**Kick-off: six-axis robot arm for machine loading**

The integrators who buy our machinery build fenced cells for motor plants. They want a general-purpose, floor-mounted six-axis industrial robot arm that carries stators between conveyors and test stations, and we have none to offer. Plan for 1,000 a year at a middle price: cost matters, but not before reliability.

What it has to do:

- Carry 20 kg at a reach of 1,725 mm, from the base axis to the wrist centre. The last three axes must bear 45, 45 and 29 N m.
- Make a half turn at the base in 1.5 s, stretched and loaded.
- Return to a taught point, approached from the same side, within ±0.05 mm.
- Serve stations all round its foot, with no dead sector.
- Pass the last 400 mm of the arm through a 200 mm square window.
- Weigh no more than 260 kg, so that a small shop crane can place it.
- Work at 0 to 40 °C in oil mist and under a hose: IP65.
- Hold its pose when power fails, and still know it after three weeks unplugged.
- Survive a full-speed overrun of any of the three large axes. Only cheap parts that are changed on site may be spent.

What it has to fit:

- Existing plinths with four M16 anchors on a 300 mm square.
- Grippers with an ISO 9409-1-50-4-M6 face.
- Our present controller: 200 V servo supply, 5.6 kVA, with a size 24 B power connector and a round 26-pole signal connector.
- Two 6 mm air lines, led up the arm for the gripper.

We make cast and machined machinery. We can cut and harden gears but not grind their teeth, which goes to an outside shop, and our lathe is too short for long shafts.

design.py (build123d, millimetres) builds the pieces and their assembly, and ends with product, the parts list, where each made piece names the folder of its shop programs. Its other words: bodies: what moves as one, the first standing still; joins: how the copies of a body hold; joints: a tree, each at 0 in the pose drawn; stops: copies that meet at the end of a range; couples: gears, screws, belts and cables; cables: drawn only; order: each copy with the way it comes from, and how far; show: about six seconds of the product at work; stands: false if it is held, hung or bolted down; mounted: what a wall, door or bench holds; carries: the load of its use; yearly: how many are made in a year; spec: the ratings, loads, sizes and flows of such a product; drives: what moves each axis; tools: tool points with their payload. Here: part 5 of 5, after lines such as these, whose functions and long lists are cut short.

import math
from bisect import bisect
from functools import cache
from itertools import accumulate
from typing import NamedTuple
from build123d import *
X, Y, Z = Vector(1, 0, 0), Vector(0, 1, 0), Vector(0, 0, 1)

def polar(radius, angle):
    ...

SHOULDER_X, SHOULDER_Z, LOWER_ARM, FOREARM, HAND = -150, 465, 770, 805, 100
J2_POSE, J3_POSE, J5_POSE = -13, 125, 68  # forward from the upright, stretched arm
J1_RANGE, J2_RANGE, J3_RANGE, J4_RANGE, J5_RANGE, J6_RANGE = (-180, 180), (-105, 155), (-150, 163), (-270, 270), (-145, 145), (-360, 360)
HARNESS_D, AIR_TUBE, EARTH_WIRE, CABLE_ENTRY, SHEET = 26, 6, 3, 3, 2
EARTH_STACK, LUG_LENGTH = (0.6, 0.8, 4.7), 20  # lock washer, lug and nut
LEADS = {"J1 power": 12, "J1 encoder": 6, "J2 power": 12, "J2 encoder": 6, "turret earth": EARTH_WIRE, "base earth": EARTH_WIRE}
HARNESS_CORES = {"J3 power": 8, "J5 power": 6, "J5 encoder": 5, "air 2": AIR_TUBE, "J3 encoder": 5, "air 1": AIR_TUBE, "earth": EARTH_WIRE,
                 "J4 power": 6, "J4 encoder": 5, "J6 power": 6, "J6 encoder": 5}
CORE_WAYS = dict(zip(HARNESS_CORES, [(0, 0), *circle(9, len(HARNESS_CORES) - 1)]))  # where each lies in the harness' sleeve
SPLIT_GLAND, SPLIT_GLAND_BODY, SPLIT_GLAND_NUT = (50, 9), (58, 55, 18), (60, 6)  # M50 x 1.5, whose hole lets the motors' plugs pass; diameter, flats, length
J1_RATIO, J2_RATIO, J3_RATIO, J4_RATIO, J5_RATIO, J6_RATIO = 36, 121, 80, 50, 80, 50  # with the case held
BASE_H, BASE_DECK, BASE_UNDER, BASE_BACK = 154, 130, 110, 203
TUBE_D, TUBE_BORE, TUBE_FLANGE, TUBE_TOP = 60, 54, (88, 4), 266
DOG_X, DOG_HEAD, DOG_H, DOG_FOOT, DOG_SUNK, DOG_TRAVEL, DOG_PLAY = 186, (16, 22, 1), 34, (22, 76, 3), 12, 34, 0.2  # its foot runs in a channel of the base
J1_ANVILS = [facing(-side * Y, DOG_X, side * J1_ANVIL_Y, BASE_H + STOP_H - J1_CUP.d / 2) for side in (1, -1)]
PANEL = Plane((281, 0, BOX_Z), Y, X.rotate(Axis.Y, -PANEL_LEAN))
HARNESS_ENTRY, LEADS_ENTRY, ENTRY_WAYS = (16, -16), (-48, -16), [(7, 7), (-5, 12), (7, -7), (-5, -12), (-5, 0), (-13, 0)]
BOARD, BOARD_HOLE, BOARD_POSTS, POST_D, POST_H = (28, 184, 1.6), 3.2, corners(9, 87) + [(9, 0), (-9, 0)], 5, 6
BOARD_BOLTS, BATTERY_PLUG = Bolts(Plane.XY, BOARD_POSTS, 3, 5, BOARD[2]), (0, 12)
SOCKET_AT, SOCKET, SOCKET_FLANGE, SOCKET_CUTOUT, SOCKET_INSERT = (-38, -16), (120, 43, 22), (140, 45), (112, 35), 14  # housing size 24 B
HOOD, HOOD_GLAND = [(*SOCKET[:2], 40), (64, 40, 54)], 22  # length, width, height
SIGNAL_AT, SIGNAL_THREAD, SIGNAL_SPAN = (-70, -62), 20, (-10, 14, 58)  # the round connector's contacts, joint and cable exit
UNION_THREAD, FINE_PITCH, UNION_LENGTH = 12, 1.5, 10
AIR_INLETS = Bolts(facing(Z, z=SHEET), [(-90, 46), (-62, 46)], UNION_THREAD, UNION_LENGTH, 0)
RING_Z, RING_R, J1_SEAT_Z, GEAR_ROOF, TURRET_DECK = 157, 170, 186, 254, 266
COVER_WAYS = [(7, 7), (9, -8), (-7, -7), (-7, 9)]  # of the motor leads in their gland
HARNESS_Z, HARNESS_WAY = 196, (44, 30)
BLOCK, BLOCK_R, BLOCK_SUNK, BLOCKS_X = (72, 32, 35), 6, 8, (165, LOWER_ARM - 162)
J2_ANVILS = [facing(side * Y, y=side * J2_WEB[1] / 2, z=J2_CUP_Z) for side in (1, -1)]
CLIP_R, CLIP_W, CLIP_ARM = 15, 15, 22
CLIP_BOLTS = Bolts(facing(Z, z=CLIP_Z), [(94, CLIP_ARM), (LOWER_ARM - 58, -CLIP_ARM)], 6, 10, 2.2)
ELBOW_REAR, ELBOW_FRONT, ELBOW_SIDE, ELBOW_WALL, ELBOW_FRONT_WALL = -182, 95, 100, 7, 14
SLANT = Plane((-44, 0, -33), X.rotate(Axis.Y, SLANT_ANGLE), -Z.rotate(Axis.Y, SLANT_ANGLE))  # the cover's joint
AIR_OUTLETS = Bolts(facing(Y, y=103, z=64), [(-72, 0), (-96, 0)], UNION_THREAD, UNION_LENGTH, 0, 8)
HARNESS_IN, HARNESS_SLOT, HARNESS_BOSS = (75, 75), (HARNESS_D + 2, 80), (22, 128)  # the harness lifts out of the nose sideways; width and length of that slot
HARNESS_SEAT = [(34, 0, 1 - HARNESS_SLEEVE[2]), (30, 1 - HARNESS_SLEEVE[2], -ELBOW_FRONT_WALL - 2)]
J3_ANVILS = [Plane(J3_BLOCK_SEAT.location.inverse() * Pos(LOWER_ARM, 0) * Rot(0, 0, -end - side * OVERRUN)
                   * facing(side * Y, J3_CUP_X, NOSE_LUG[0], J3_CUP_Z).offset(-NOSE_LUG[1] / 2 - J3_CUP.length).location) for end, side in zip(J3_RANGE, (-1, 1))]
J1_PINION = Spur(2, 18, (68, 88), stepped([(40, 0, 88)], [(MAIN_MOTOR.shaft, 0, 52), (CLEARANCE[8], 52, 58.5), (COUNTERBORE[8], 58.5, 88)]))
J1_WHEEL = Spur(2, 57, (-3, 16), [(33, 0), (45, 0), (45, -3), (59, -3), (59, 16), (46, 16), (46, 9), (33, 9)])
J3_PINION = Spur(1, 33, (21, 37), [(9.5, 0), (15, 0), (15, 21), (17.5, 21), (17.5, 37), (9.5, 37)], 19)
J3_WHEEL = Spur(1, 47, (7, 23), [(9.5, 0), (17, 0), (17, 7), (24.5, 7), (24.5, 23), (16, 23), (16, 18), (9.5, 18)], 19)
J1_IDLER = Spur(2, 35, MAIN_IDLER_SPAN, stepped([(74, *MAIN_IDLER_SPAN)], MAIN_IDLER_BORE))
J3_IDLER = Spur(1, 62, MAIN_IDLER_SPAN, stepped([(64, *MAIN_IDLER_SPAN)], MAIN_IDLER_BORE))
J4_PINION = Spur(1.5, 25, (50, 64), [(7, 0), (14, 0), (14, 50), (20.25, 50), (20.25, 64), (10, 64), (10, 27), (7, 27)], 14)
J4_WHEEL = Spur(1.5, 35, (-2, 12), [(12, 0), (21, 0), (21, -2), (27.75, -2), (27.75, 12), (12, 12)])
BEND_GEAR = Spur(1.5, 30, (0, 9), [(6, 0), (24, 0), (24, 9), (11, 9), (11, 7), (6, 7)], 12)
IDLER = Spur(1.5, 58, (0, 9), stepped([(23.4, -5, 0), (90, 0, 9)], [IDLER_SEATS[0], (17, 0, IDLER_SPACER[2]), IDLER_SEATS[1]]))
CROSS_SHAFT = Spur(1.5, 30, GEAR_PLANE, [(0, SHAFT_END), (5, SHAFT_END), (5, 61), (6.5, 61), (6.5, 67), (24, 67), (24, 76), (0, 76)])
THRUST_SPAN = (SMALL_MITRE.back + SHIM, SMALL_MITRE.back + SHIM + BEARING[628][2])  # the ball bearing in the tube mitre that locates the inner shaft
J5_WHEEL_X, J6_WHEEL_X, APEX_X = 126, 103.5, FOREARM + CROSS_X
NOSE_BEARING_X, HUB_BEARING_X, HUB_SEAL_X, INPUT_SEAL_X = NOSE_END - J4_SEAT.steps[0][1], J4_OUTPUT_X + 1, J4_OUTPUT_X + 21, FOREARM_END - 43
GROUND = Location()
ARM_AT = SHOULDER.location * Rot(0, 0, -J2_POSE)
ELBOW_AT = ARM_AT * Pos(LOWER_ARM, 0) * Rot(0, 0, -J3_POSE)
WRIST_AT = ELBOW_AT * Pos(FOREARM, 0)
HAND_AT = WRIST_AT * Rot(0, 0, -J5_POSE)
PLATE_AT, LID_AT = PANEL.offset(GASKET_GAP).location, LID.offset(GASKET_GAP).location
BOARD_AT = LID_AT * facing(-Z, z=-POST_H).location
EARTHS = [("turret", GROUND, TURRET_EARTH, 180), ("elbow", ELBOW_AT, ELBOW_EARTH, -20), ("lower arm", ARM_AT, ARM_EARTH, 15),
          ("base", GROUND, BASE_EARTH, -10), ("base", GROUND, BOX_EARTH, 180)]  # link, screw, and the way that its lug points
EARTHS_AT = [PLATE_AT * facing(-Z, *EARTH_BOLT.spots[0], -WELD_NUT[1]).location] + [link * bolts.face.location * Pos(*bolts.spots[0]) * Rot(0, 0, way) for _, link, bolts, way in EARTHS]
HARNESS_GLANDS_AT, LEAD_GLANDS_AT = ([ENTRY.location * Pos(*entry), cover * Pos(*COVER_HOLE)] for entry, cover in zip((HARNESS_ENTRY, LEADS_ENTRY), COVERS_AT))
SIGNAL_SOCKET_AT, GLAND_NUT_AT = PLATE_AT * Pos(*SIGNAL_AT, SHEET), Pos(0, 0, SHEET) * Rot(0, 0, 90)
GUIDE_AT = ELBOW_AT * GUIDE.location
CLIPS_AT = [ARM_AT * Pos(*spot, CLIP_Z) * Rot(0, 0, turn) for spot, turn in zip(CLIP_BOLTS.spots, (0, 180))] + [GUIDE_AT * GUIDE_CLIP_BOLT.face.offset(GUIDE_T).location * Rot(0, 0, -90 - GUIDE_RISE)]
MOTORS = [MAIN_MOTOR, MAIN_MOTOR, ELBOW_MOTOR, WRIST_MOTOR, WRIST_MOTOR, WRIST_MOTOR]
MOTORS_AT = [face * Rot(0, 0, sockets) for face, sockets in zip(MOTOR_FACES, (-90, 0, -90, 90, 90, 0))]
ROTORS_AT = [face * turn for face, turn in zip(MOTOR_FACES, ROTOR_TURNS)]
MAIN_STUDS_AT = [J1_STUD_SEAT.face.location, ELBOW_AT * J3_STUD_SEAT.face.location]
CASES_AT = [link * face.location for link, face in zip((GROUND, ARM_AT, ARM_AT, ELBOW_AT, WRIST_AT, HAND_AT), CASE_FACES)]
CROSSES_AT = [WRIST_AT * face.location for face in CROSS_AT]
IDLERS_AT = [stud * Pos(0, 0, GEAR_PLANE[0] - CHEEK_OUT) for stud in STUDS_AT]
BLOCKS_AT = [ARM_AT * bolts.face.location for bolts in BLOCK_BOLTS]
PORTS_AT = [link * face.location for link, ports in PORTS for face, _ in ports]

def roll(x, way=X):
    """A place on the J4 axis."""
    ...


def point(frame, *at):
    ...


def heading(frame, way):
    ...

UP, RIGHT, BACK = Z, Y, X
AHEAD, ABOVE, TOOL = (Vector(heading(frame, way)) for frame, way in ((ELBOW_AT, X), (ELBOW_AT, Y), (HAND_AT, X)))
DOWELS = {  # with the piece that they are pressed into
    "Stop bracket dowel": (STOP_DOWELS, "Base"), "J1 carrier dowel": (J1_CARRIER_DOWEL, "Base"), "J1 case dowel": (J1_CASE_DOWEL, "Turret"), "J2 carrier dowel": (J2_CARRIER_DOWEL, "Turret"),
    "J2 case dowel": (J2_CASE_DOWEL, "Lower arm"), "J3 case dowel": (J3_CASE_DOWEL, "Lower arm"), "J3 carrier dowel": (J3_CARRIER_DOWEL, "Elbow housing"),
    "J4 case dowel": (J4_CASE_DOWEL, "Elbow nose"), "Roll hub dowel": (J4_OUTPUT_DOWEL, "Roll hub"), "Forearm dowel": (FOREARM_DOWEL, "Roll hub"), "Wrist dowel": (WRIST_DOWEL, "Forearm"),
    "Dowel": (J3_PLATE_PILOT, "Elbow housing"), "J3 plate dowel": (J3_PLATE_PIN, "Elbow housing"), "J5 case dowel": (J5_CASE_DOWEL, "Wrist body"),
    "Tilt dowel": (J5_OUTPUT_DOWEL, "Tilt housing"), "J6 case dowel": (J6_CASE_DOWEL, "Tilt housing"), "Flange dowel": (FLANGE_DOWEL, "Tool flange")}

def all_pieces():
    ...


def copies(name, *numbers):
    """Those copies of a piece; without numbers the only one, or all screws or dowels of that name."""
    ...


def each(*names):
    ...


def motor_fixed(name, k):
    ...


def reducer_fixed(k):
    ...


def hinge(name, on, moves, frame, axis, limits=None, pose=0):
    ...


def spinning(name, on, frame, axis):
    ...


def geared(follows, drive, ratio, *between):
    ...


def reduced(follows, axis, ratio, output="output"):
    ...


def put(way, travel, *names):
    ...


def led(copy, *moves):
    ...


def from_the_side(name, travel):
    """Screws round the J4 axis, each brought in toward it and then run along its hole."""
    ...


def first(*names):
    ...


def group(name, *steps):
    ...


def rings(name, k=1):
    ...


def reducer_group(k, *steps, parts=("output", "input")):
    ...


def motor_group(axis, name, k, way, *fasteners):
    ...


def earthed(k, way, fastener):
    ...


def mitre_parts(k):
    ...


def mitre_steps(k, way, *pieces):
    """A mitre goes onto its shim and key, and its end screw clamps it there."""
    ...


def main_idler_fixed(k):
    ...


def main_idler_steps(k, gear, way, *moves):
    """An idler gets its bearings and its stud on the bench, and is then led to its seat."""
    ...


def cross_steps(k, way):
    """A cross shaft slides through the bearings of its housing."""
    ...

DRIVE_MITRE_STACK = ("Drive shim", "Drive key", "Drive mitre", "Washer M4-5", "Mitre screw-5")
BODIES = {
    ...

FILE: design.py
    "lower arm": each("Lower arm", "J2 stop block", "Stop block", "Stop block screw", "J2 case screw", "J3 case screw", "J2 O-ring", "J3 O-ring", "Harness clip-1", "Harness clip-2",
                      "J2 case dowel", "J3 case dowel", "Clip screw", "Grease plug-5", "Grease plug-6", "Earth lock washer-4", "Earth lug-4", "Earth screw-3")
    + copies("J2 crush cup", 1, 2) + copies("J3 crush cup", 1, 2) + reducer_fixed(2) + reducer_fixed(3),
    "elbow": each("Elbow housing", "Elbow cover", "Elbow gasket", "Elbow cover screw", "Elbow nose", "Nose screw", "Nose seal", "Nose bearing outer ring", "Nose snap ring", "J3 reducer output", "J3 carrier screw",
                  "J3 motor plate", "J3 plate screw", "Dowel", "J3 plate dowel", "Elbow motor screw", "Bulkhead", "Bulkhead screw", "Wrist motor screw",
                  "Earth lock washer-3", "Earth lug-3", "Earth screw-2", "J3 carrier O-ring", "Harness sleeve", "J3 carrier dowel", "J4 case dowel",
                  "Harness bracket", "Harness bracket screw", "Harness clip-3", "Clip nut",
                  "Shaft bearing outer ring-7", "J4 case screw", "J4 O-ring", *copies("Grease plug", 7, 8, 9, 15, 16), "Air fitting-3", "Air fitting-4")
    + reducer_fixed(4) + main_idler_fixed(2) + motor_fixed("Elbow motor", 1) + [copy for k in (1, 2, 3) for copy in motor_fixed("Wrist motor", k)],
    "forearm": each("Forearm", "Roll hub", "Roll hub screw", "J4 reducer output", "Nose bearing inner ring", "Hub snap ring", "Hub bearing outer ring", "Shaft seal-1", "Shaft seal-2", "Forearm screw", "Wrist dowel",
                    "Wrist body", "Wrist screw", "Input cartridge", "Input cartridge screw", "Input bearing outer ring", "Cross cartridge screw", "Idler screw",
                    "Roll hub dowel", "Forearm dowel", "J5 case dowel", "Support cartridge", "Support cartridge screw", "Support seal",
                    "J5 case screw", "J5 O-ring", "Support bearing outer ring", "Wrist cover screw", *copies("Grease plug", 10, 11, 12)) + reducer_fixed(5) + copies("Shaft bearing outer ring", 1, 2, 3, 4)
    + [copy for name in ("Wrist cover", "Wrist gasket", "Cross cartridge", "Idler stud", "Idler spacer", "Idler washer") for copy in copies(name, 1, 2)] + copies("Idler bearing inner ring", 1, 2, 3, 4),
    "hand": each("Tilt housing", "Tilt screw", "Tilt seal", "J5 reducer output", "Trunnion", "Trunnion screw", "Bearing retainer", "Support bearing inner ring", "J6 case screw", "J6 O-ring",
                 "Tilt dowel", "J6 case dowel", *copies("Grease plug", 13, 14))
    + copies("Shaft bearing outer ring", 5, 6) + reducer_fixed(6),
    "flange": each("Tool flange", "Flange screw", "Flange dowel", "J6 reducer output"),
    "J1 input": each("J1 reducer input", "J1 centre gear", "Centre gear screw"),
    "J1 idler": each("J1 idler") + copies("Main idler bearing outer ring", 1, 2),
    "J1 rotor": each("Main motor rotor-1", "J1 pinion", "J1 pinion screw"),
    "J2 rotor": each("Main motor rotor-2", "J2 reducer input", "J2 input screw"),
    "J3 input": each("J3 reducer input", "J3 wheel", "Washer M6-2", "J3 gear screw-2"),
    "J3 idler": each("J3 idler") + copies("Main idler bearing outer ring", 3, 4),
    "J3 rotor": each("Elbow motor rotor", "J3 pinion", "Washer M6-1", "J3 gear screw-1"),
    "J4 input": each("J4 reducer input", "J4 wheel", "J4 wheel screw"),
    **{f"J{k + 3} rotor": each(f"Wrist motor rotor-{k}", f"J{k + 3} pinion", f"Washer M5-{k}", f"Wrist pinion screw-{k}") for k in (1, 2, 3)},
    "J5 input": each("J5 reducer input", "Bend gear", "Washer M4-6", "Bend gear screw"),
    "J5 idler": each("Idler gear-1") + copies("Idler bearing outer ring", 1, 2),
    "J5 cross shaft": each("Cross shaft-1", "Cross spacer-1", "Cross mitre", "Mitre spacer") + mitre_parts(4) + copies("Shaft bearing inner ring", 1, 2),
    "J5 tube shaft": each("Tube shaft", "Tube mitre", "J5 wheel", "Key-1", "Key-2", "Set screw", "Large shim", "Hub bearing inner ring", "Input bearing inner ring",
                          "Mitre bearing outer ring", "Steady bush") + copies("Tube circlip", 1, 2, 3),
    "J6 input": each("J6 reducer input", "Small mitre-3") + mitre_parts(3),
    "J6 bend shaft": each("Cross shaft-3", "Cross spacer-3", "Small mitre-2") + mitre_parts(2) + copies("Shaft bearing inner ring", 5, 6),
    "J6 idler": each("Idler gear-2") + copies("Idler bearing outer ring", 3, 4),
    "J6 cross shaft": each("Cross shaft-2", "Cross spacer-2", "Small mitre-1") + mitre_parts(1) + copies("Shaft bearing inner ring", 3, 4),
    "J6 inner shaft": each("Inner shaft", *DRIVE_MITRE_STACK, "J6 wheel", "Small key-5", "Mitre bearing inner ring", "Shaft bearing inner ring-7") + copies("Inner circlip", 1, 2)}

PRESSED = [
    ("Tube seal", "Turret"), ("J2 input seal", "Turret"), ("Nose seal", "Elbow nose"), ("Shaft seal-1", "Roll hub"), ("Shaft seal-2", "Input cartridge"), ("Tilt seal", "Tilt housing"),
    ("Nose bearing outer ring", "Elbow nose"), ("Nose bearing inner ring", "Roll hub"), ("Hub bearing outer ring", "Roll hub"), ("Harness sleeve", "Elbow housing"),
    ("Input bearing outer ring", "Input cartridge"), ("Support seal", "Support cartridge"), ("Support bearing inner ring", "Trunnion"),
    ("Shaft bearing outer ring-7", "Bulkhead"), ("Steady bush", "Tube shaft"), ("Mitre bearing outer ring", "Tube mitre"),
    ("Key-2", "Tube shaft"), ("Drive key", "Inner shaft"),
    *zip(copies("Shaft bearing outer ring", 1, 3, 5), ("Cross cartridge-1", "Cross cartridge-2", "Trunnion")),
    *[(copy, piece) for name, (_, piece) in DOWELS.items() for copy in copies(name)],
    *[(f"Idler bearing outer ring-{k + 1}", f"Idler gear-{k // 2 + 1}") for k in range(4)],
    *zip(copies("Main idler bearing outer ring", 1, 2, 3, 4), ("J1 idler", "J1 idler", "J3 idler", "J3 idler")),
    *[(f"Small key-{k}", shaft) for k, shaft in enumerate(("Cross shaft-2", "Cross shaft-3", "J6 reducer input", "Cross shaft-1", "Inner shaft"), 1)],
    *[(f"{axis} crush cup-{k}", holder) for axis, holder in (("J1", "Stop bracket"), ("J2", "J2 stop block"), ("J3", "Stop block")) for k in (1, 2)],
    ("Tube liner-1", "Cable tube"), ("Tube liner-2", "Cable tube")]
STANDOFFS = copies("Standoff", *range(1, len(BOARD_POSTS) + 1))  # stud-welded, so that the lid has no holes inside its gasket

# A fitting sleeve covers the tube shaft's keyseat and grooves while a seal passes over them.
WRIST_STEPS = [
    first("Wrist body"), put(RIGHT, 20, "J5 case dowel"),
    group("tilt housing", first("Tilt housing"), put(RIGHT, 40, "Tilt dowel"), put(TOOL, 20, "J6 case dowel"), put(RIGHT, 20, "Tilt seal")), put(AHEAD, 180, "@tilt housing"),
    reducer_group(5), put(RIGHT, 70, "@J5 reducer"), put(RIGHT, 30, "J5 case screw"), put(-RIGHT, 110, "Tilt screw"),
    group("support", first("Support cartridge"), put(-RIGHT, 20, "Support seal")), put(-RIGHT, 30, "@support"), put(-RIGHT, 30, "Support cartridge screw"),
    group("trunnion", first("Trunnion"), put(-RIGHT, 20, *rings("Support bearing")), put(-RIGHT, 20, "Bearing retainer"), *cross_steps(3, -RIGHT), *mitre_steps(2, RIGHT, "Small mitre-2")),
    put(-RIGHT, 70, "@trunnion"), put(-RIGHT, 50, "Trunnion screw"),
    reducer_group(6, *mitre_steps(3, -TOOL, "Small mitre-3")), put(TOOL, 90, "@J6 reducer"), put(TOOL, 40, "J6 case screw"),
    group("flange", first("Tool flange"), put(-TOOL, 20, "Flange dowel")), put(TOOL, 20, "@flange"), put(TOOL, 30, "Flange screw"),
    group("J6 cartridge", first("Cross cartridge-2"), *cross_steps(2, -RIGHT), *mitre_steps(1, RIGHT, "Small mitre-1")),
    put(-RIGHT, 70, "@J6 cartridge"), put(-RIGHT, 40, *copies("Cross cartridge screw", 5, 6, 7, 8)),
    group("long shafts", first("Tube shaft"), put(-AHEAD, 160, "Steady bush"), put(ABOVE, 10, "Key-2"), put(AHEAD, 600, "Inner shaft"),
          group("tube mitre", first("Tube mitre"), put(AHEAD, 40, *rings("Mitre bearing"))), put(AHEAD, 70, "@tube mitre"), put(-ABOVE, 40, "Set screw"),
          *[put(AHEAD, 40, name) for name in DRIVE_MITRE_STACK], group("input cartridge", first("Input cartridge"), put(AHEAD, 50, *rings("Input bearing"))),
          *[put(-AHEAD, 560, name) for name in ("Large shim", "@input cartridge", "Tube circlip-1", "Shaft seal-2")], put(-AHEAD, 40, "Inner circlip-1"), put(ABOVE, 40, "Small key-5")),
    put(-AHEAD, 70, "@long shafts"), put(-AHEAD, 70, "Input cartridge screw"),
    group("J5 cartridge", first("Cross cartridge-1"), *cross_steps(1, RIGHT), *mitre_steps(4, -RIGHT, "Cross mitre", "Mitre spacer")),
    put(RIGHT, 70, "@J5 cartridge"), put(RIGHT, 40, *copies("Cross cartridge screw", 1, 2, 3, 4)),
    put(RIGHT, 20, "Bend gear"), put(RIGHT, 20, "Washer M4-6"), put(RIGHT, 20, "Bend gear screw"),
    *[step for k, way in ((1, RIGHT), (2, -RIGHT)) for step in (
        group(f"idler {k}", first(f"Idler gear-{k}"), put(-way, 20, *rings("Idler bearing", 2 * k - 1)), put(way, 20, f"Idler spacer-{k}"), put(way, 20, *rings("Idler bearing", 2 * k))),
        put(way, 30, f"Idler stud-{k}"), put(way, 30, f"@idler {k}"),
        put(way, 20, f"Idler washer-{k}"), put(way, 40, f"Idler screw-{k}"), put(way, 40, f"Wrist gasket-{k}"), put(way, 40, f"Wrist cover-{k}"),
        put(way, 40, *copies("Wrist cover screw", *range(8 * k - 7, 8 * k + 1))))]]

# In service the wrist motors come out through the elbow's cover, after the J3 motor.
NOSE_STEPS = [
    first("Elbow nose"), put(AHEAD, 90, "J4 case dowel"),
    reducer_group(4, put(-AHEAD, 20, "J4 wheel"), put(-AHEAD, 30, "J4 wheel screw")), put(AHEAD, 130, "@J4 reducer"), put(AHEAD, 90, "J4 case screw"),
    put(AHEAD, 50, "Nose bearing outer ring"), put(AHEAD, 30, "Nose snap ring"), put(AHEAD, 30, "Nose seal"),
    group("roll hub", first("Roll hub"), put(-AHEAD, 50, "Nose bearing inner ring"), put(-AHEAD, 30, "Hub snap ring"), put(-AHEAD, 20, *rings("Hub bearing")), put(AHEAD, 70, "Shaft seal-1"),
          put(-AHEAD, 20, "Roll hub dowel"), put(AHEAD, 20, "Forearm dowel")), put(AHEAD, 70, "@roll hub"), put(AHEAD, 90, "Roll hub screw"),
    # The shafts stand 156 out of the forearm, so they enter the hub's seal and bearing in sight.
    group("wrist", *WRIST_STEPS, group("forearm tube", first("Forearm"), put(AHEAD, 20, "Wrist dowel")), put(-AHEAD, 560, "@forearm tube"), *from_the_side("Wrist screw", 32)),
    put(AHEAD, 200, "@wrist"), *from_the_side("Forearm screw", 30),
    *[put(-AHEAD, 70, name) for name in ("Tube circlip-2", "Key-1", "J5 wheel", "Tube circlip-3", "J6 wheel", "Inner circlip-2")],
    group("bulkhead", first("Bulkhead"), put(AHEAD, 20, *rings("Shaft bearing", 7))), put(-AHEAD, 20, "@bulkhead"), put(-AHEAD, 30, "Bulkhead screw"),
    *[step for k in (1, 2, 3) for step in (
        motor_group(f"J{k + 3}", "Wrist motor", k, AHEAD, f"Washer M5-{k}", f"Wrist pinion screw-{k}"), put(-AHEAD, 200, f"@J{k + 3} motor"),
        put(-AHEAD, 140, *copies("Wrist motor screw", *range(4 * k - 3, 4 * k + 1))))]]

COVER_WAY, PLATE_WAY, GUIDE_WAY = Vector(heading(ELBOW_AT * SLANT.location, Z)), PANEL.z_dir, Vector(heading(GUIDE_AT, X))
ORDER = [
    first("Base"), put(UP, 50, "J1 carrier dowel", "Stop bracket dowel"), put(UP, 20, "Stop dog"),
    group("stop bracket", first("Stop bracket"), *[led(f"J1 crush cup-{k}", 10 * anvil.z_dir, 30 * UP) for k, anvil in enumerate(J1_ANVILS, 1)]),
    put(UP, 50, "@stop bracket"), put(UP, 50, "Stop bracket screw"),
    group("turret", first("Turret"), put(-UP, 120, "Tube seal", "J1 case dowel"), put(RIGHT, 60, "J2 carrier dowel"), *main_idler_steps(1, "J1 idler", -UP, -6 * UP, -30 * BACK, -110 * UP),
          reducer_group(1, put(UP, 20, "J1 centre gear"), put(UP, 30, "Centre gear screw")),
          put(-UP, 110, "@J1 reducer"), put(-UP, 80, "J1 case screw")),
    put(UP, 40, "Carrier O-ring-1"), put(UP, 80, "@turret"), put(-UP, 160, "J1 carrier screw"), put(-UP, 130, "Tube O-ring"),
    group("cable tube", first("Cable tube"), put(-UP, 90, "Tube liner-1"), put(UP, 90, "Tube liner-2")),
    put(-UP, 280, "@cable tube"), put(-UP, 130, "Cable tube screw"), *earthed(5, -UP, "Earth screw-4"),
    motor_group("J1", "Main motor", 1, -UP, "J1 pinion screw"), put(UP, 380, "@J1 motor"), put(UP, 260, *copies("Main motor screw", 1, 2, 3, 4)),
    put(RIGHT, 40, "J2 input seal"), put(RIGHT, 40, "Carrier O-ring-2"), reducer_group(2, parts=["output"]), put(RIGHT, 60, "@J2 reducer"), put(-RIGHT, 260, "J2 carrier screw"),
    # The J2 reducer's input pinion is sold loose and stays on the motor, which is therefore changed with the arm in place.
    group("J2 motor", first(*motor_fixed("Main motor", 2), "Main motor rotor-2"), put(RIGHT, 70, "J2 reducer input"), put(RIGHT, 70, "J2 input screw")),
    put(-RIGHT, 300, "@J2 motor"), put(-RIGHT, 260, *copies("Main motor screw", 5, 6, 7, 8)),
    group("lower arm", first("Lower arm"), put(-RIGHT, 20, "J2 case dowel", "J3 case dowel", "J2 stop block", "Stop block"), put(-RIGHT, 50, "Stop block screw"),
          *[put(heading(block * anvil.location, Z), 30, f"{axis} crush cup-{k}")
            for axis, block, anvils in zip(("J2", "J3"), BLOCKS_AT, (J2_ANVILS, J3_ANVILS)) for k, anvil in enumerate(anvils, 1)]),
    put(RIGHT, 80, "@lower arm"), put(RIGHT, 120, "J2 case screw"),
    group("elbow", first("Elbow housing"), put(RIGHT, 20, "J3 carrier dowel", "J3 carrier O-ring"), reducer_group(3), put(RIGHT, 60, "@J3 reducer"), put(-RIGHT, 240, "J3 carrier screw"),
          put(-RIGHT, 220, "J3 wheel"), put(-RIGHT, 200, "Washer M6-2"), put(-RIGHT, 200, "J3 gear screw-2"), put(-RIGHT, 200, "Dowel", "J3 plate dowel"),
          *main_idler_steps(2, "J3 idler", -RIGHT, -220 * RIGHT), put(-RIGHT, 200, "J3 motor plate"), put(-RIGHT, 200, "J3 plate screw"),
          put(AHEAD, 30, "Harness sleeve"), *earthed(3, -RIGHT, "Earth screw-2"),
          motor_group("J3", "Elbow motor", 1, RIGHT, "Washer M6-1", "J3 gear screw-1"), put(-RIGHT, 200, "@J3 motor"), put(-RIGHT, 200, "Elbow motor screw"),
          put(ABOVE, 20, "Air fitting-3", "Air fitting-4")),
    put(-RIGHT, 60, "@elbow"), put(RIGHT, 120, "J3 case screw"),
    group("forearm", *NOSE_STEPS), put(AHEAD, 150, "@forearm"), *from_the_side("Nose screw", 80),
    put(COVER_WAY, 160, "Elbow gasket"), put(COVER_WAY, 160, "Elbow cover"), put(COVER_WAY, 80, "Elbow cover screw"),
    *[put(heading(place, Z), 40, f"Grease plug-{k}") for k, place in enumerate(PORTS_AT, 1)],
    put(AHEAD, 30, "Harness bracket"), put(AHEAD, 30, *copies("Harness bracket screw", 1, 2)),
    put(GUIDE_WAY, 15, "Harness clip-3"), led("Harness bracket screw-3", 17 * GUIDE_WAY, -20 * AHEAD), put(-GUIDE_WAY, 14, "Clip nut"),
    put(RIGHT, 60, "Harness clip-1", "Harness clip-2"), put(RIGHT, 60, "Clip screw"), *earthed(4, RIGHT, "Earth screw-3"), *earthed(2, -RIGHT, "Earth screw-1"),
    *[step for k, cover, gland, nut, way in ((1, "Turret cover", "Harness gland-2", "Harness gland nut-2", RIGHT), (2, "Motor lead cover", "Cover gland", "Lead gland nut-2", -RIGHT)) for step in (
        group(f"cover {k}", first(cover), put(-way, 20, gland), put(way, 20, nut)), *[put(way, 120, copy) for copy in (f"Turret gasket-{k}", f"@cover {k}")],
        put(way, 30, *copies("Turret cover screw", *range(4 * k - 3, 4 * k + 1))))],
    group("entry plate", first("Entry plate"), put(-BACK, 20, "Harness gland-1", "Entry gland"), put(BACK, 20, "Harness gland nut-1", "Lead gland nut-1")), put(BACK, 30, "@entry plate"),
    put(BACK, 30, "Entry gasket"), put(BACK, 30, "Connector box"), put(BACK, 120, "Box screw"), *earthed(6, BACK, "Earth screw-5"), put(PLATE_WAY, 20, "Plate gasket"),
    group("connector plate", first("Connector plate"), put(-PLATE_WAY, 20, "Earth weld nut"), put(PLATE_WAY, 30, "Base socket", "Base plug"), put(PLATE_WAY, 100, "Socket screw"),
          put(PLATE_WAY, 30, "Signal socket", "Air fitting-1", "Air fitting-2", "Earth stud"), put(-PLATE_WAY, 20, "Signal nut", *copies("Gland nut", 1, 2)), put(PLATE_WAY, 100, "Signal plug"),
          put(-PLATE_WAY, 20, *copies("Socket nut", 1, 2, 3, 4)), *earthed(1, -PLATE_WAY, "Earth nut")),
    put(PLATE_WAY, 150, "@connector plate"), put(PLATE_WAY, 30, "Plate screw"), put(UP, 10, "Lid gasket"),
    group("lid", first("Battery lid"), put(-UP, 20, *STANDOFFS), put(-UP, 20, "Battery board"), put(-UP, 20, "Board screw")),
    put(UP, 40, "@lid"), put(UP, 20, "Lid screw")]


def run(body, frame, *stops):
    """Points of a cable on one body; a stop is x, y, z and the way that the cable heads there."""
    return [[body, point(frame, *at), heading(frame, way)] for *at, way in stops]


def cable(d, *runs, finish="black rubber"):
    return {"d": d, "finish": finish, "through": [stop for part in runs for stop in part]}


def plugged(axis, socket, way):
    """The end of a lead in a motor's plug: 0 power and brake, 1 encoder."""
    face, size = MOTORS[axis - 1].sockets[socket]
    return run("turret" if axis < 3 else "elbow", MOTORS_AT[axis - 1], (*(face.origin + (X - way) * size / 2 + way * CABLE_ENTRY), way))


def at_socket(x, y, way=-Z):
    return run("base", PLATE_AT * Pos(*SOCKET_AT), (x, y, SHEET - SOCKET_INSERT, way))


def at_signal(k, way=-Z):
    """The contacts of an axis' encoder in the signal socket, or with 0 the battery's."""
    return run("base", SIGNAL_SOCKET_AT, (*polar(6.5 * bool(k), 60 * k + 90), SIGNAL_SPAN[0], way))


def in_gland(body, place, x, y, way):
    """A lead where a split gland clamps it."""
    return run(body, place, *[(x, y, z, way) for z in (-SPLIT_GLAND_BODY[2], SPLIT_GLAND[1])[::round(way.Z)]])


def through_j1(level, x, y, top=None):
    """In a slack bow along the tunnel, and loose up the lined cable tube; a lead with a top makes room there for the harness' bend."""
    upper = [(*top, z, Z) for z in (J1_SEAT_Z, TUBE_TOP)] if top else [(x, y, TUBE_TOP, Z)]
    return run("base", GROUND, (x + BASE_UNDER - level, y, level, -X), (x, y, BASE_UNDER, Z)) + run("turret", GROUND, *upper)


def through_box(k):
    """A single lead, from its contact round its service loop and out by the entry gland."""
    loop = [(*at, -way) for *at, way in reversed(SERVICE_LOOPS[list(LEADS)[k]])]
    return run("base", GROUND, *loop) + in_gland("base", LEAD_GLANDS_AT[0], *ENTRY_WAYS[k], -Z)


def turret_lead(k, contact, bow, stops, end):
    """One of the single leads from the base; those of the motors leave by the black cover."""
    out = run("turret", LEAD_GLANDS_AT[1], *[(*COVER_WAYS[k], z, Z) for z in (-SPLIT_GLAND_BODY[2] - 4, SPLIT_GLAND[1])]) if k < len(COVER_WAYS) else []
    return cable(list(LEADS.values())[k], contact, through_box(k), through_j1(*bow), out, run("turret", GROUND, *stops), end)


def in_clip(body, k, way):
    """The harness where a clip holds it."""
    return run(body, CLIPS_AT[k - 1], *[(side * way.X * CLIP_W / 2, -CLIP_ARM, CLIP_R, way) for side in (-1, 1)])


def at_lug(k, way):
    return run(EARTHS[k - 1][0] if k else "base", EARTHS_AT[k], (LUG_LENGTH, 0, 3.2, way))


def earth_wire(*runs):
    return cable(EARTH_WIRE, *runs, finish="green rubber")


def in_elbow(*stops):
    return run("elbow", ELBOW_AT, *stops)


def at_union(body, frame, ports, k):
    return run(body, frame * ports.heads[k], (0, 0, -UNION_LENGTH, Z))


def core(name, *runs):
    return cable(HARNESS_CORES[name], *runs, finish={"air": "blue", "earth": "green"}.get(name.split()[0], "black") + " rubber")


def box_tail(name, end):
    """A core of the harness, from where its sleeve ends in the connector box."""
    return core(name, run("base", HARNESS_GLANDS_AT[0], (*CORE_WAYS[name], SPLIT_GLAND[1], Z)), run("base", GROUND, *SERVICE_LOOPS[name]), end)

def elbow_tail(name, end, *stops):
    """A core of the harness, from where its sleeve ends in the elbow."""
    return core(name, run("elbow", ELBOW_AT * Pos(SLEEVE_END, *HARNESS_IN), (0, *CORE_WAYS[name], -X)), in_elbow(*stops), end)


# Every lead to the connector plate lies in the box in a service loop of 290 or more. With the glands shut, the plate draws back 150 and swings aside:
# so the box is screwed on and earthed, and contacts and unions are reached in service. The box is slipped over the loom before that is drawn in
SERVICE_LOOPS = {
    "J1 power": [(259, 22, 108, Y - 0.1 * X - 0.1 * Z), (241, 58, 59, -Z - 0.3 * Y - 0.2 * X), (231, 3, 36, -Y + 0.5 * Z)],
    "J2 power": [(263, -31, 130, Y + 0.9 * Z - 0.2 * X), (232, 46, 95, -Z + 0.3 * Y - 0.2 * X), (219, 3, 43, -Y - 0.1 * X)],
    "J3 power": [(274, 50, 62, Y + 0.4 * X + 0.2 * Z), (255, 95, 112, -X + 0.9 * Z - 0.3 * Y), (221, 51, 126, -Y - 0.3 * Z - 0.2 * X)],
    "J4 power": [(269, 35, 120, Z + 0.5 * Y - 0.1 * X), (230, 9, 164, -Y - 0.6 * X - 0.3 * Z), (220, -25, 115, -Z + 0.1 * X - 0.1 * Y)],
    "J5 power": [(265, 67, 103, Z + 0.4 * Y + 0.1 * X), (260, 56, 159, -Y + 0.7 * Z - 0.2 * X), (237, 0, 141, -Z - 0.1 * X + 0.1 * Y)],
    "J6 power": [(267, 55, 65, Y + 0.7 * Z + 0.3 * X), (248, 77, 139, -X - Y + 0.9 * Z), (226, 13, 121, -Z - 0.8 * Y - 0.4 * X)],
    "J1 encoder": [(285, -32, 34, Y + 0.1 * X - 0.1 * Z), (247, 45, 62, -X + 0.8 * Z - 0.3 * Y), (220, -4, 100, -Y + 0.7 * Z + 0.6 * X)],
    "J2 encoder": [(273, 23, 60, Z + 0.9 * Y - 0.5 * X), (240, 22, 104, -Y - 0.8 * X + 0.8 * Z), (229, -21, 115, -Y - 0.1 * Z)],
    "J3 encoder": [(258, 36, 133, Y + 0.5 * Z + 0.2 * X), (257, 77, 126, -Z + 0.9 * Y - 0.1 * X), (252, 66, 66, -Y - 0.9 * Z - 0.1 * X)],
    "J4 encoder": [(268, -71, 78, Z - 0.5 * Y - 0.3 * X), (243, -46, 150, Y - 0.2 * X - 0.1 * Z), (241, -5, 85, -Z + 0.2 * X + 0.2 * Y)],
    "J5 encoder": [(258, 45, 72, Y + 0.4 * X - 0.1 * Z), (244, 89, 47, -X - 0.8 * Z), (217, 35, 30, -Y - 0.1 * Z)],
    "J6 encoder": [(268, 45, 89, Z - 0.1 * X + 0.1 * Y), (265, 12, 140, -Y + 0.6 * Z + 0.4 * X), (246, -62, 102, -Z + 0.2 * X - 0.2 * Y)],
    "air 1": [(256, 23, 76, X + 0.4 * Z + 0.1 * Y), (272, 73, 99, -X + Z + 0.8 * Y), (242, 39, 137, -Y - 0.4 * X - 0.1 * Z)],
    "air 2": [(246, 32, 81, X + Y + 0.2 * Z), (262, 60, 143, Z - 0.7 * X - 0.2 * Y), (228, 23, 167, -Y - 0.5 * X + 0.1 * Z)],
    "earth": [(264, 11, 57, Y + 0.9 * X - 0.5 * Z), (259, 86, 75, -X + Z + 0.3 * Y), (221, 16, 96, -Y - 0.5 * Z)],
    "turret earth": [(240, 24, 143, Y + 0.3 * Z), (237, 63, 87, -Z - 0.3 * Y - 0.1 * X), (223, 14, 36, -Y - 0.4 * X - 0.4 * Z)],
    "base earth": [(275, -23, 109, Y - 0.3 * X - 0.3 * Z), (236, -13, 29, -Y - 0.6 * Z - 0.4 * X), (231, -61, 29, -Y + 0.2 * Z + 0.1 * X)],
    "box earth": [(267, -21, 75, -Z + 0.8 * Y + 0.6 * X), (269, 57, 92, Z - 0.5 * X + 0.4 * Y), (226, 18, 139, -Y + 0.3 * X + 0.3 * Z)],
    "battery": [(250, 28, 124, Y - 0.1 * X), (248, 82, 89, -Z - 0.2 * X - 0.1 * Y), (245, -15, 45, -Y - 0.6 * X + 0.3 * Z)]}

# The controller stands in a cabinet of its own. It holds the main breaker, a fuse for each rail, the six amplifiers, the brake outputs, the encoder inputs and the
# two-channel stop circuit, whose contactors cut the motor supply and let the brakes close. Its rails come in at the two sockets:
#   200 V three-phase from the amplifiers: J1 and J2 17 A (50 A peak) on 2.5 mm2 and the six 70 A poles, J3 9 A (27 A) on 1.5 mm2 and the three 40 A poles,
#     J4 to J6 2.6 A (9 A) on 0.5 mm2 and nine of the 10 A poles
#   24 V from the brake outputs, 3 A in all, on twelve of the 10 A poles: a pair in each motor's power lead, which also has the core that earths the motor
#   5 V from the encoder inputs, 0.1 A each, on 24 poles of the signal socket: in each encoder lead, with its data pair, which also reports the motor's temperature
#   3.6 V from the battery board, 0.4 mA: through its fuse and the battery lead to two poles of the signal socket, and on in each encoder lead, to keep the turn counts
#   earth from the cabinet's bar, on the base socket's frame: wires to the connector plate, box, base, turret, lower arm and elbow
# The J1 and J2 motors have leads of their own; those of J3 to J6 and two air lines run in the arm harness. Each lead runs unbroken to its motor's plug.
# The loom is built and tested on the connector plate and drawn in plugs first; the split glands, clips and sleeve then close round it.
# The leads are torsion cable for 360 degrees a metre each way. J1 twists them over the 500 or more between the glands of entry plate and turret covers.
SLEEVE_END = ELBOW_FRONT + HARNESS_SEAT[0][2]
CABLES = [
    # controller cable and signal cable
    cable(22, run("base", PLATE_AT * Pos(*SOCKET_AT), (0, 0, SHEET + SOCKET[2] + HOOD[-1][2] + HOOD_GLAND, Z)), run("base", GROUND, (469, -45, 65, X - Z), (530, -100, 11, X - 2 * Y))),
    cable(10, run("base", SIGNAL_SOCKET_AT, (0, 0, SIGNAL_SPAN[2], Z)), run("base", GROUND, (394, -74, 30, X - 0.3 * Y - Z), (428, -104, 5, X - 2 * Y))),
    # earths of the connector plate, box and base; that of the lower arm leaves the harness' sleeve behind its first clip
    earth_wire(at_lug(0, X), run("base", EARTHS_AT[0], (36, 4, 18, Z), (26, 22, 32, Y - X)), at_socket(-50, 10, Z)),
    earth_wire(at_lug(5, X), run("base", GROUND, *SERVICE_LOOPS["box earth"]), at_socket(-45, 12, Z)),
    earth_wire(at_socket(-50, 0), through_box(5), run("base", GROUND, (74, -38, 92, -X + 0.2 * Z), (42, -40, 102, -X - 0.5 * Y + 0.3 * Z)), at_lug(4, -X)),
    earth_wire(run("lower arm", ARM_AT, (CLIP_BOLTS.spots[0][0] + 10, -HARNESS_D / 2, HARNESS_Z, -Y - 0.3 * X)), at_lug(3, -X)),
    # the battery lead has slack to lift the lid off with the cells connected
    cable(3, run("base", BOARD_AT, (*BATTERY_PLUG, BOARD[2], Z), (*BATTERY_PLUG, 20, Z)), run("base", GROUND, *SERVICE_LOOPS["battery"]), at_signal(0, Z), finish="red rubber"),
    # J1 and J2: power with brake, and encoder; earth of the turret
    turret_lead(0, at_socket(2, 5), (56, 18, -3, (17.5, 7)), [(-24, -160, 373, X + 0.8 * Z), (56, -112, 402, X + 0.7 * Y + 0.2 * Z)], plugged(1, 0, Y)),
    turret_lead(1, at_signal(1), (62, 7, -20), [(-14, -161, 364, X + 0.7 * Z + 0.1 * Y), (70, -117, 408, X + 0.6 * Y + 0.5 * Z), (101, -92, 448, Z + 0.4 * Y + 0.2 * X)], plugged(1, 1, Y)),
    turret_lead(2, at_socket(-12, -5), (34, -17, -8.5, (-18.5, -4.5)), [(-77, -161, 372, Z - 0.1 * X - 0.1 * Y), (-76, -128, 417, Y + 0.2 * Z + 0.1 * X), (-70, -50, 411, Y + 0.1 * Z)], plugged(2, 0, Y)),
    turret_lead(3, at_signal(2), (24, -7, -20), [(-61, -146, 376, Z + 0.2 * X), (-58, -117, 410, Y + 0.7 * Z)], plugged(2, 1, Y)),
    turret_lead(4, at_socket(-45, 0), (43, 0, -22), [(-14, -51, 304, -Y - 0.4 * X + 0.5 * Z), (-32, -86, 326, -Y + 0.3 * Z)], at_lug(1, -X)) | {"finish": "green rubber"},
    # Arm harness: its cores lie loose in the sleeve. It bends to R80 at the least, three of its diameters and ten of its thickest core's.
    # Its loops, 540 long at J2 and 630 at J3, are wide enough to clear the lower arm by 12 at the ends of both ranges
    cable(HARNESS_D, in_gland("base", HARNESS_GLANDS_AT[0], 0, 0, -Z), run("base", GROUND, (133, 14, 48, -X - 0.8 * Z - 0.1 * Y), (80, 11, 30, -X), (0, 11, BASE_UNDER, Z)),
          run("turret", GROUND, (1, -3, 214, Z + 0.1 * X - 0.1 * Y), (-12, 31, 293, Y + 0.7 * Z - 0.4 * X), (-30, 81, 306, Y - 0.3 * X - 0.1 * Z)), in_gland("turret", HARNESS_GLANDS_AT[1], 0, 0, Z),
          run("turret", GROUND, (-54, 242, 299, Y + 0.2 * Z - 0.1 * X), (-139, 329, 357, -X + 0.5 * Z - 0.1 * Y)), run("lower arm", ARM_AT, (-31, -35, 237, -Z + 0.8 * X + 0.2 * Y)), in_clip("lower arm", 1, X),
          run("lower arm", ARM_AT, *[(x, 0, HARNESS_Z - sag, X) for x, sag in ((BLOCKS_X[0], 0), (LOWER_ARM - 250, 8), (BLOCKS_X[1], 0))]), in_clip("lower arm", 2, -X),
          in_elbow((10, 52, 253, Z + 0.6 * Y + 0.4 * X), (117, 82, 338, X + 0.5 * Z + 0.1 * Y), (240, 62, 312, -Z + 0.7 * X - 0.3 * Y), (274, 25, 183, -Z - 0.3 * X)), in_clip("elbow", 3, X),
          in_elbow((HARNESS_BOSS[1] - 2, *HARNESS_IN, -X), (SLEEVE_END, *HARNESS_IN, -X))),
    # its tails in the connector box
    *[box_tail(f"J{k} power", at_socket(*contact, Z)) for k, contact in ((3, (36, 4)), (4, (26, -6)), (5, (48, 4)), (6, (42, -8)))],
    *[box_tail(f"J{k} encoder", at_signal(k, Z)) for k in (3, 4, 5, 6)],
    *[box_tail(f"air {k + 1}", at_union("base", PLATE_AT, AIR_INLETS, k)) for k in (0, 1)],
    box_tail("earth", at_socket(20, 8, Z)),
    # its tails in the elbow: power with brake and encoder of J3 to J6, earth, and air to the outlets
    elbow_tail("J3 power", plugged(3, 0, -Y), (2, 84, 66, -X - 0.6 * Z), (-49, 80, 11, -0.7 * X - Z)),
    elbow_tail("J3 encoder", plugged(3, 1, -Y), (8, 83, 83, -X - 0.6 * Z), (-56, 70, 0, -0.2 * X - Z)),
    elbow_tail("J4 power", plugged(4, 0, Y), (45, 72, 20, -0.2 * X - Z)),
    elbow_tail("J4 encoder", plugged(4, 1, Y), (37, 80, 22, -0.6 * X - Z)),
    elbow_tail("J5 power", plugged(5, 0, -Y), (18, 92, 50, -X - Z), (-46, 45, -5, -Y), (-40, -48, -4, -Y), (-14, -76, -10, X), (18, -70, -14, X)),
    elbow_tail("J5 encoder", plugged(5, 1, -Y), (-10, 93, 51, -X - Z), (-38, 45, 6, -Y), (-36, -44, -14, -Y), (-17, -64, -13, X)),
    elbow_tail("J6 power", plugged(6, 0, -X), (67, 81, 48, -Z), (48, 76, -16, -0.3 * Y - Z)),
    elbow_tail("J6 encoder", plugged(6, 1, -X), (66, 91, 58, -0.5 * X - Z), (16, 72, -20, -0.4 * X - 0.5 * Y - Z)),
    elbow_tail("earth", at_lug(2, -X), (38, 57, 50, -X - 0.3 * Z)),
    elbow_tail("air 1", at_union("elbow", ELBOW_AT, AIR_OUTLETS, 0), (14, 74, 89, -X), (-52, 74, 66, -X)),
    elbow_tail("air 2", at_union("elbow", ELBOW_AT, AIR_OUTLETS, 1), (6, 89, 89, -X), (-78, 74, 71, -X - 0.3 * Z))]

product = {
    "name": "Six-axis industrial robot arm, 20 kg, 1725 mm",
    "yearly": 1000,
    "pieces": all_pieces(),
    "bodies": BODIES,
    # Metal joints of the grease chambers get flange sealant, and all screws thread locker, which also seals through holes. Neither is listed
    "joins": [[*each(*pair), "press"] for pair in PRESSED] + [[copy, "Battery lid-1", "weld"] for copy in STANDOFFS] + [["Earth weld nut-1", "Connector plate-1", "weld"]]
    + [[copy, "Cable tube-1", "snap"] for copy in copies("Tube liner", 1, 2)],
    # The ranges are the controller's; the stops of J1, J2 and J3 lie beyond them, and their crush cups are renewed after a crash.
    # The arm works inside a fence and has no guards of its own.
    "joints": [
        hinge("J1", "base", "turret", CASES_AT[0], UP, J1_RANGE),
        hinge("J2", "turret", "lower arm", CASES_AT[1], -RIGHT, J2_RANGE, J2_POSE),
        hinge("J3", "lower arm", "elbow", CASES_AT[2], -RIGHT, J3_RANGE, J3_POSE),
        hinge("J4", "elbow", "forearm", CASES_AT[3], AHEAD, J4_RANGE),
        hinge("J5", "forearm", "hand", WRIST_AT, -RIGHT, J5_RANGE, J5_POSE),
        hinge("J6", "hand", "flange", CASES_AT[5], TOOL, J6_RANGE),
        # From 171 degrees on, the turret's lug pushes the dog along its slot, up to a crush cup at 181.5 degrees each way. It is listed as a free slide
        {"name": "dog", "type": "slide", "on": "base", "moves": "dog", "at": [DOG_X, 0, BASE_H], "axis": list(Y), "range": [-DOG_TRAVEL, DOG_TRAVEL]},
        spinning("J1 input", "turret", CASES_AT[0], UP), spinning("J1 idler", "turret", MAIN_STUDS_AT[0], UP), spinning("J1 rotor", "turret", ROTORS_AT[0], UP),
        spinning("J2 rotor", "turret", ROTORS_AT[1], RIGHT),
        spinning("J3 input", "elbow", CASES_AT[2], RIGHT), spinning("J3 idler", "elbow", MAIN_STUDS_AT[1], RIGHT), spinning("J3 rotor", "elbow", ROTORS_AT[2], RIGHT),
        spinning("J4 input", "elbow", CASES_AT[3], AHEAD), spinning("J4 rotor", "elbow", ROTORS_AT[3], AHEAD),
        spinning("J5 input", "forearm", CASES_AT[4], RIGHT), spinning("J5 idler", "forearm", IDLERS_AT[0], RIGHT), spinning("J5 cross shaft", "forearm", CROSSES_AT[0], RIGHT),
        spinning("J5 tube shaft", "forearm", roll(HUB_BEARING_X), AHEAD), spinning("J5 rotor", "elbow", ROTORS_AT[4], AHEAD),
        spinning("J6 input", "hand", CASES_AT[5], TOOL), spinning("J6 bend shaft", "hand", CROSSES_AT[2], RIGHT), spinning("J6 idler", "forearm", IDLERS_AT[1], RIGHT),
        spinning("J6 cross shaft", "forearm", CROSSES_AT[1], RIGHT), spinning("J6 inner shaft", "forearm", roll(APEX_X - THRUST_SPAN[1]), AHEAD), spinning("J6 rotor", "elbow", ROTORS_AT[5], AHEAD)],
    "stops": [{"joint": "dog", "at": side * DOG_TRAVEL, "between": each("Stop dog", f"J1 crush cup-{k}")} for k, side in ((1, 1), (2, -1))],
    # The wrist is a differential: the J5 motor also turns with J4, and the J6 motor with J4 and J5. Each couple and each "with" names one joint only
    "couples": [
        reduced("J1 input", "J1", J1_RATIO), geared("J1 idler", "J1 input", -J1_WHEEL.teeth / J1_IDLER.teeth, "J1 idler", "J1 centre gear"),
        geared("J1 rotor", "J1 idler", -J1_IDLER.teeth / J1_PINION.teeth, "J1 pinion", "J1 idler"),
        reduced("J2 rotor", "J2", J2_RATIO - 1, "case"),  # at J2 and J3 the motor sits on the carrier's side, which changes the ratio by one
        reduced("J3 input", "J3", J3_RATIO + 1, "case"), geared("J3 idler", "J3 input", -J3_WHEEL.teeth / J3_IDLER.teeth, "J3 idler", "J3 wheel"),
        geared("J3 rotor", "J3 idler", -J3_IDLER.teeth / J3_PINION.teeth, "J3 pinion", "J3 idler"),
        reduced("J4 input", "J4", -J4_RATIO), geared("J4 rotor", "J4 input", -J4_WHEEL.teeth / J4_PINION.teeth, "J4 pinion", "J4 wheel"),
        reduced("J5 input", "J5", J5_RATIO), geared("J5 idler", "J5 input", -BEND_GEAR.teeth / IDLER.teeth, "Idler gear-1", "Bend gear"),
        geared("J5 cross shaft", "J5 idler", -IDLER.teeth / CROSS_SHAFT.teeth, "Cross shaft-1", "Idler gear-1"),
        geared("J5 tube shaft", "J5 cross shaft", 1, "Tube mitre", "Cross mitre"), geared("J5 rotor", "J5 tube shaft", -1, "J5 pinion", "J5 wheel"),
        reduced("J6 input", "J6", -J6_RATIO), geared("J6 bend shaft", "J6 input", 1, "Small mitre-2", "Small mitre-3"),
        geared("J6 idler", "J6 bend shaft", -CROSS_SHAFT.teeth / IDLER.teeth, "Idler gear-2", "Cross shaft-3"),
        geared("J6 cross shaft", "J6 idler", -IDLER.teeth / CROSS_SHAFT.teeth, "Cross shaft-2", "Idler gear-2"),
        geared("J6 inner shaft", "J6 cross shaft", -1, "Drive mitre", "Small mitre-1"), geared("J6 rotor", "J6 inner shaft", -1, "J6 pinion", "J6 wheel")],
    # No rating is above the reducer's, nor above motor torque x ratio x 0.8 (0.7 in the wrist).
    # The speeds of J1 to J3 are limits in the controller, set by what their crush cups absorb.
    "drives": [
        {"joint": "J1", "by": each("Main motor stator-1", "Main motor rotor-1"), "rated": 1080, "peak": 2700, "speed": 140, "brake": True},
        {"joint": "J2", "by": each("Main motor stator-2", "Main motor rotor-2"), "rated": 1220, "peak": 3050, "speed": 140, "brake": True},
        {"joint": "J3", "by": each("Elbow motor stator", "Elbow motor rotor"), "rated": 440, "peak": 1200, "speed": 130, "brake": True},
        {"joint": "J4", "by": each("Wrist motor stator-1", "Wrist motor rotor-1"), "rated": 51, "peak": 127, "speed": 400, "brake": True},
        {"joint": "J5", "by": each("Wrist motor stator-2", "Wrist motor rotor-2"), "rated": 63, "peak": 137, "speed": 360, "brake": True, "with": "J4"},
        {"joint": "J6", "by": each("Wrist motor stator-3", "Wrist motor rotor-3"), "rated": 33, "peak": 73, "speed": 610, "brake": True, "with": "J5"}],
    "tools": [{"on": "Tool flange-1", "at": point(HAND_AT, HAND, 0, 0), "payload_kg": 20}],
    "cables": CABLES,
    "order": ORDER,
    "show": [
        {"move": {"J2": -4, "J3": -14, "J5": 18}, "seconds": 0.6},
        {"move": {"J1": -90, "J2": 32, "J3": -34, "J5": 2, "J6": -90}, "seconds": 1.3},
        {"move": {"J2": 44, "J3": -26, "J5": -18}, "seconds": 0.6},
        {"move": {"J1": 0, "J2": 8, "J3": -55, "J4": 150, "J5": -25, "J6": 180}, "seconds": 1.4},
        {"move": {"J1": 90, "J2": 44, "J3": -26, "J4": 0, "J5": -18, "J6": 90}, "seconds": 1.4},
        {"move": {"J1": 0, "J2": -4, "J3": -14, "J5": 18, "J6": 0}, "seconds": 1.3},
        {"move": {"J2": 0, "J3": 0, "J5": 0}, "seconds": 0.6}],
    "stands": False,
    "mounted": ["Base-1"],
    "carries": [{"on": ["Tool flange-1"], "newtons": 200}],
    # The power is the controller's supply of 5.6 kVA
    "spec": {"grams": 230000, "volts": 200, "watts": 5600, "ip": 65, "mates": [["Tool flange-1", "PCD 50"], ["Base-1", "holes 300"]],
             "loads": [{"joint": "J4", "newton_metres": 45}, {"joint": "J5", "newton_metres": 45}, {"joint": "J6", "newton_metres": 29}]},
}
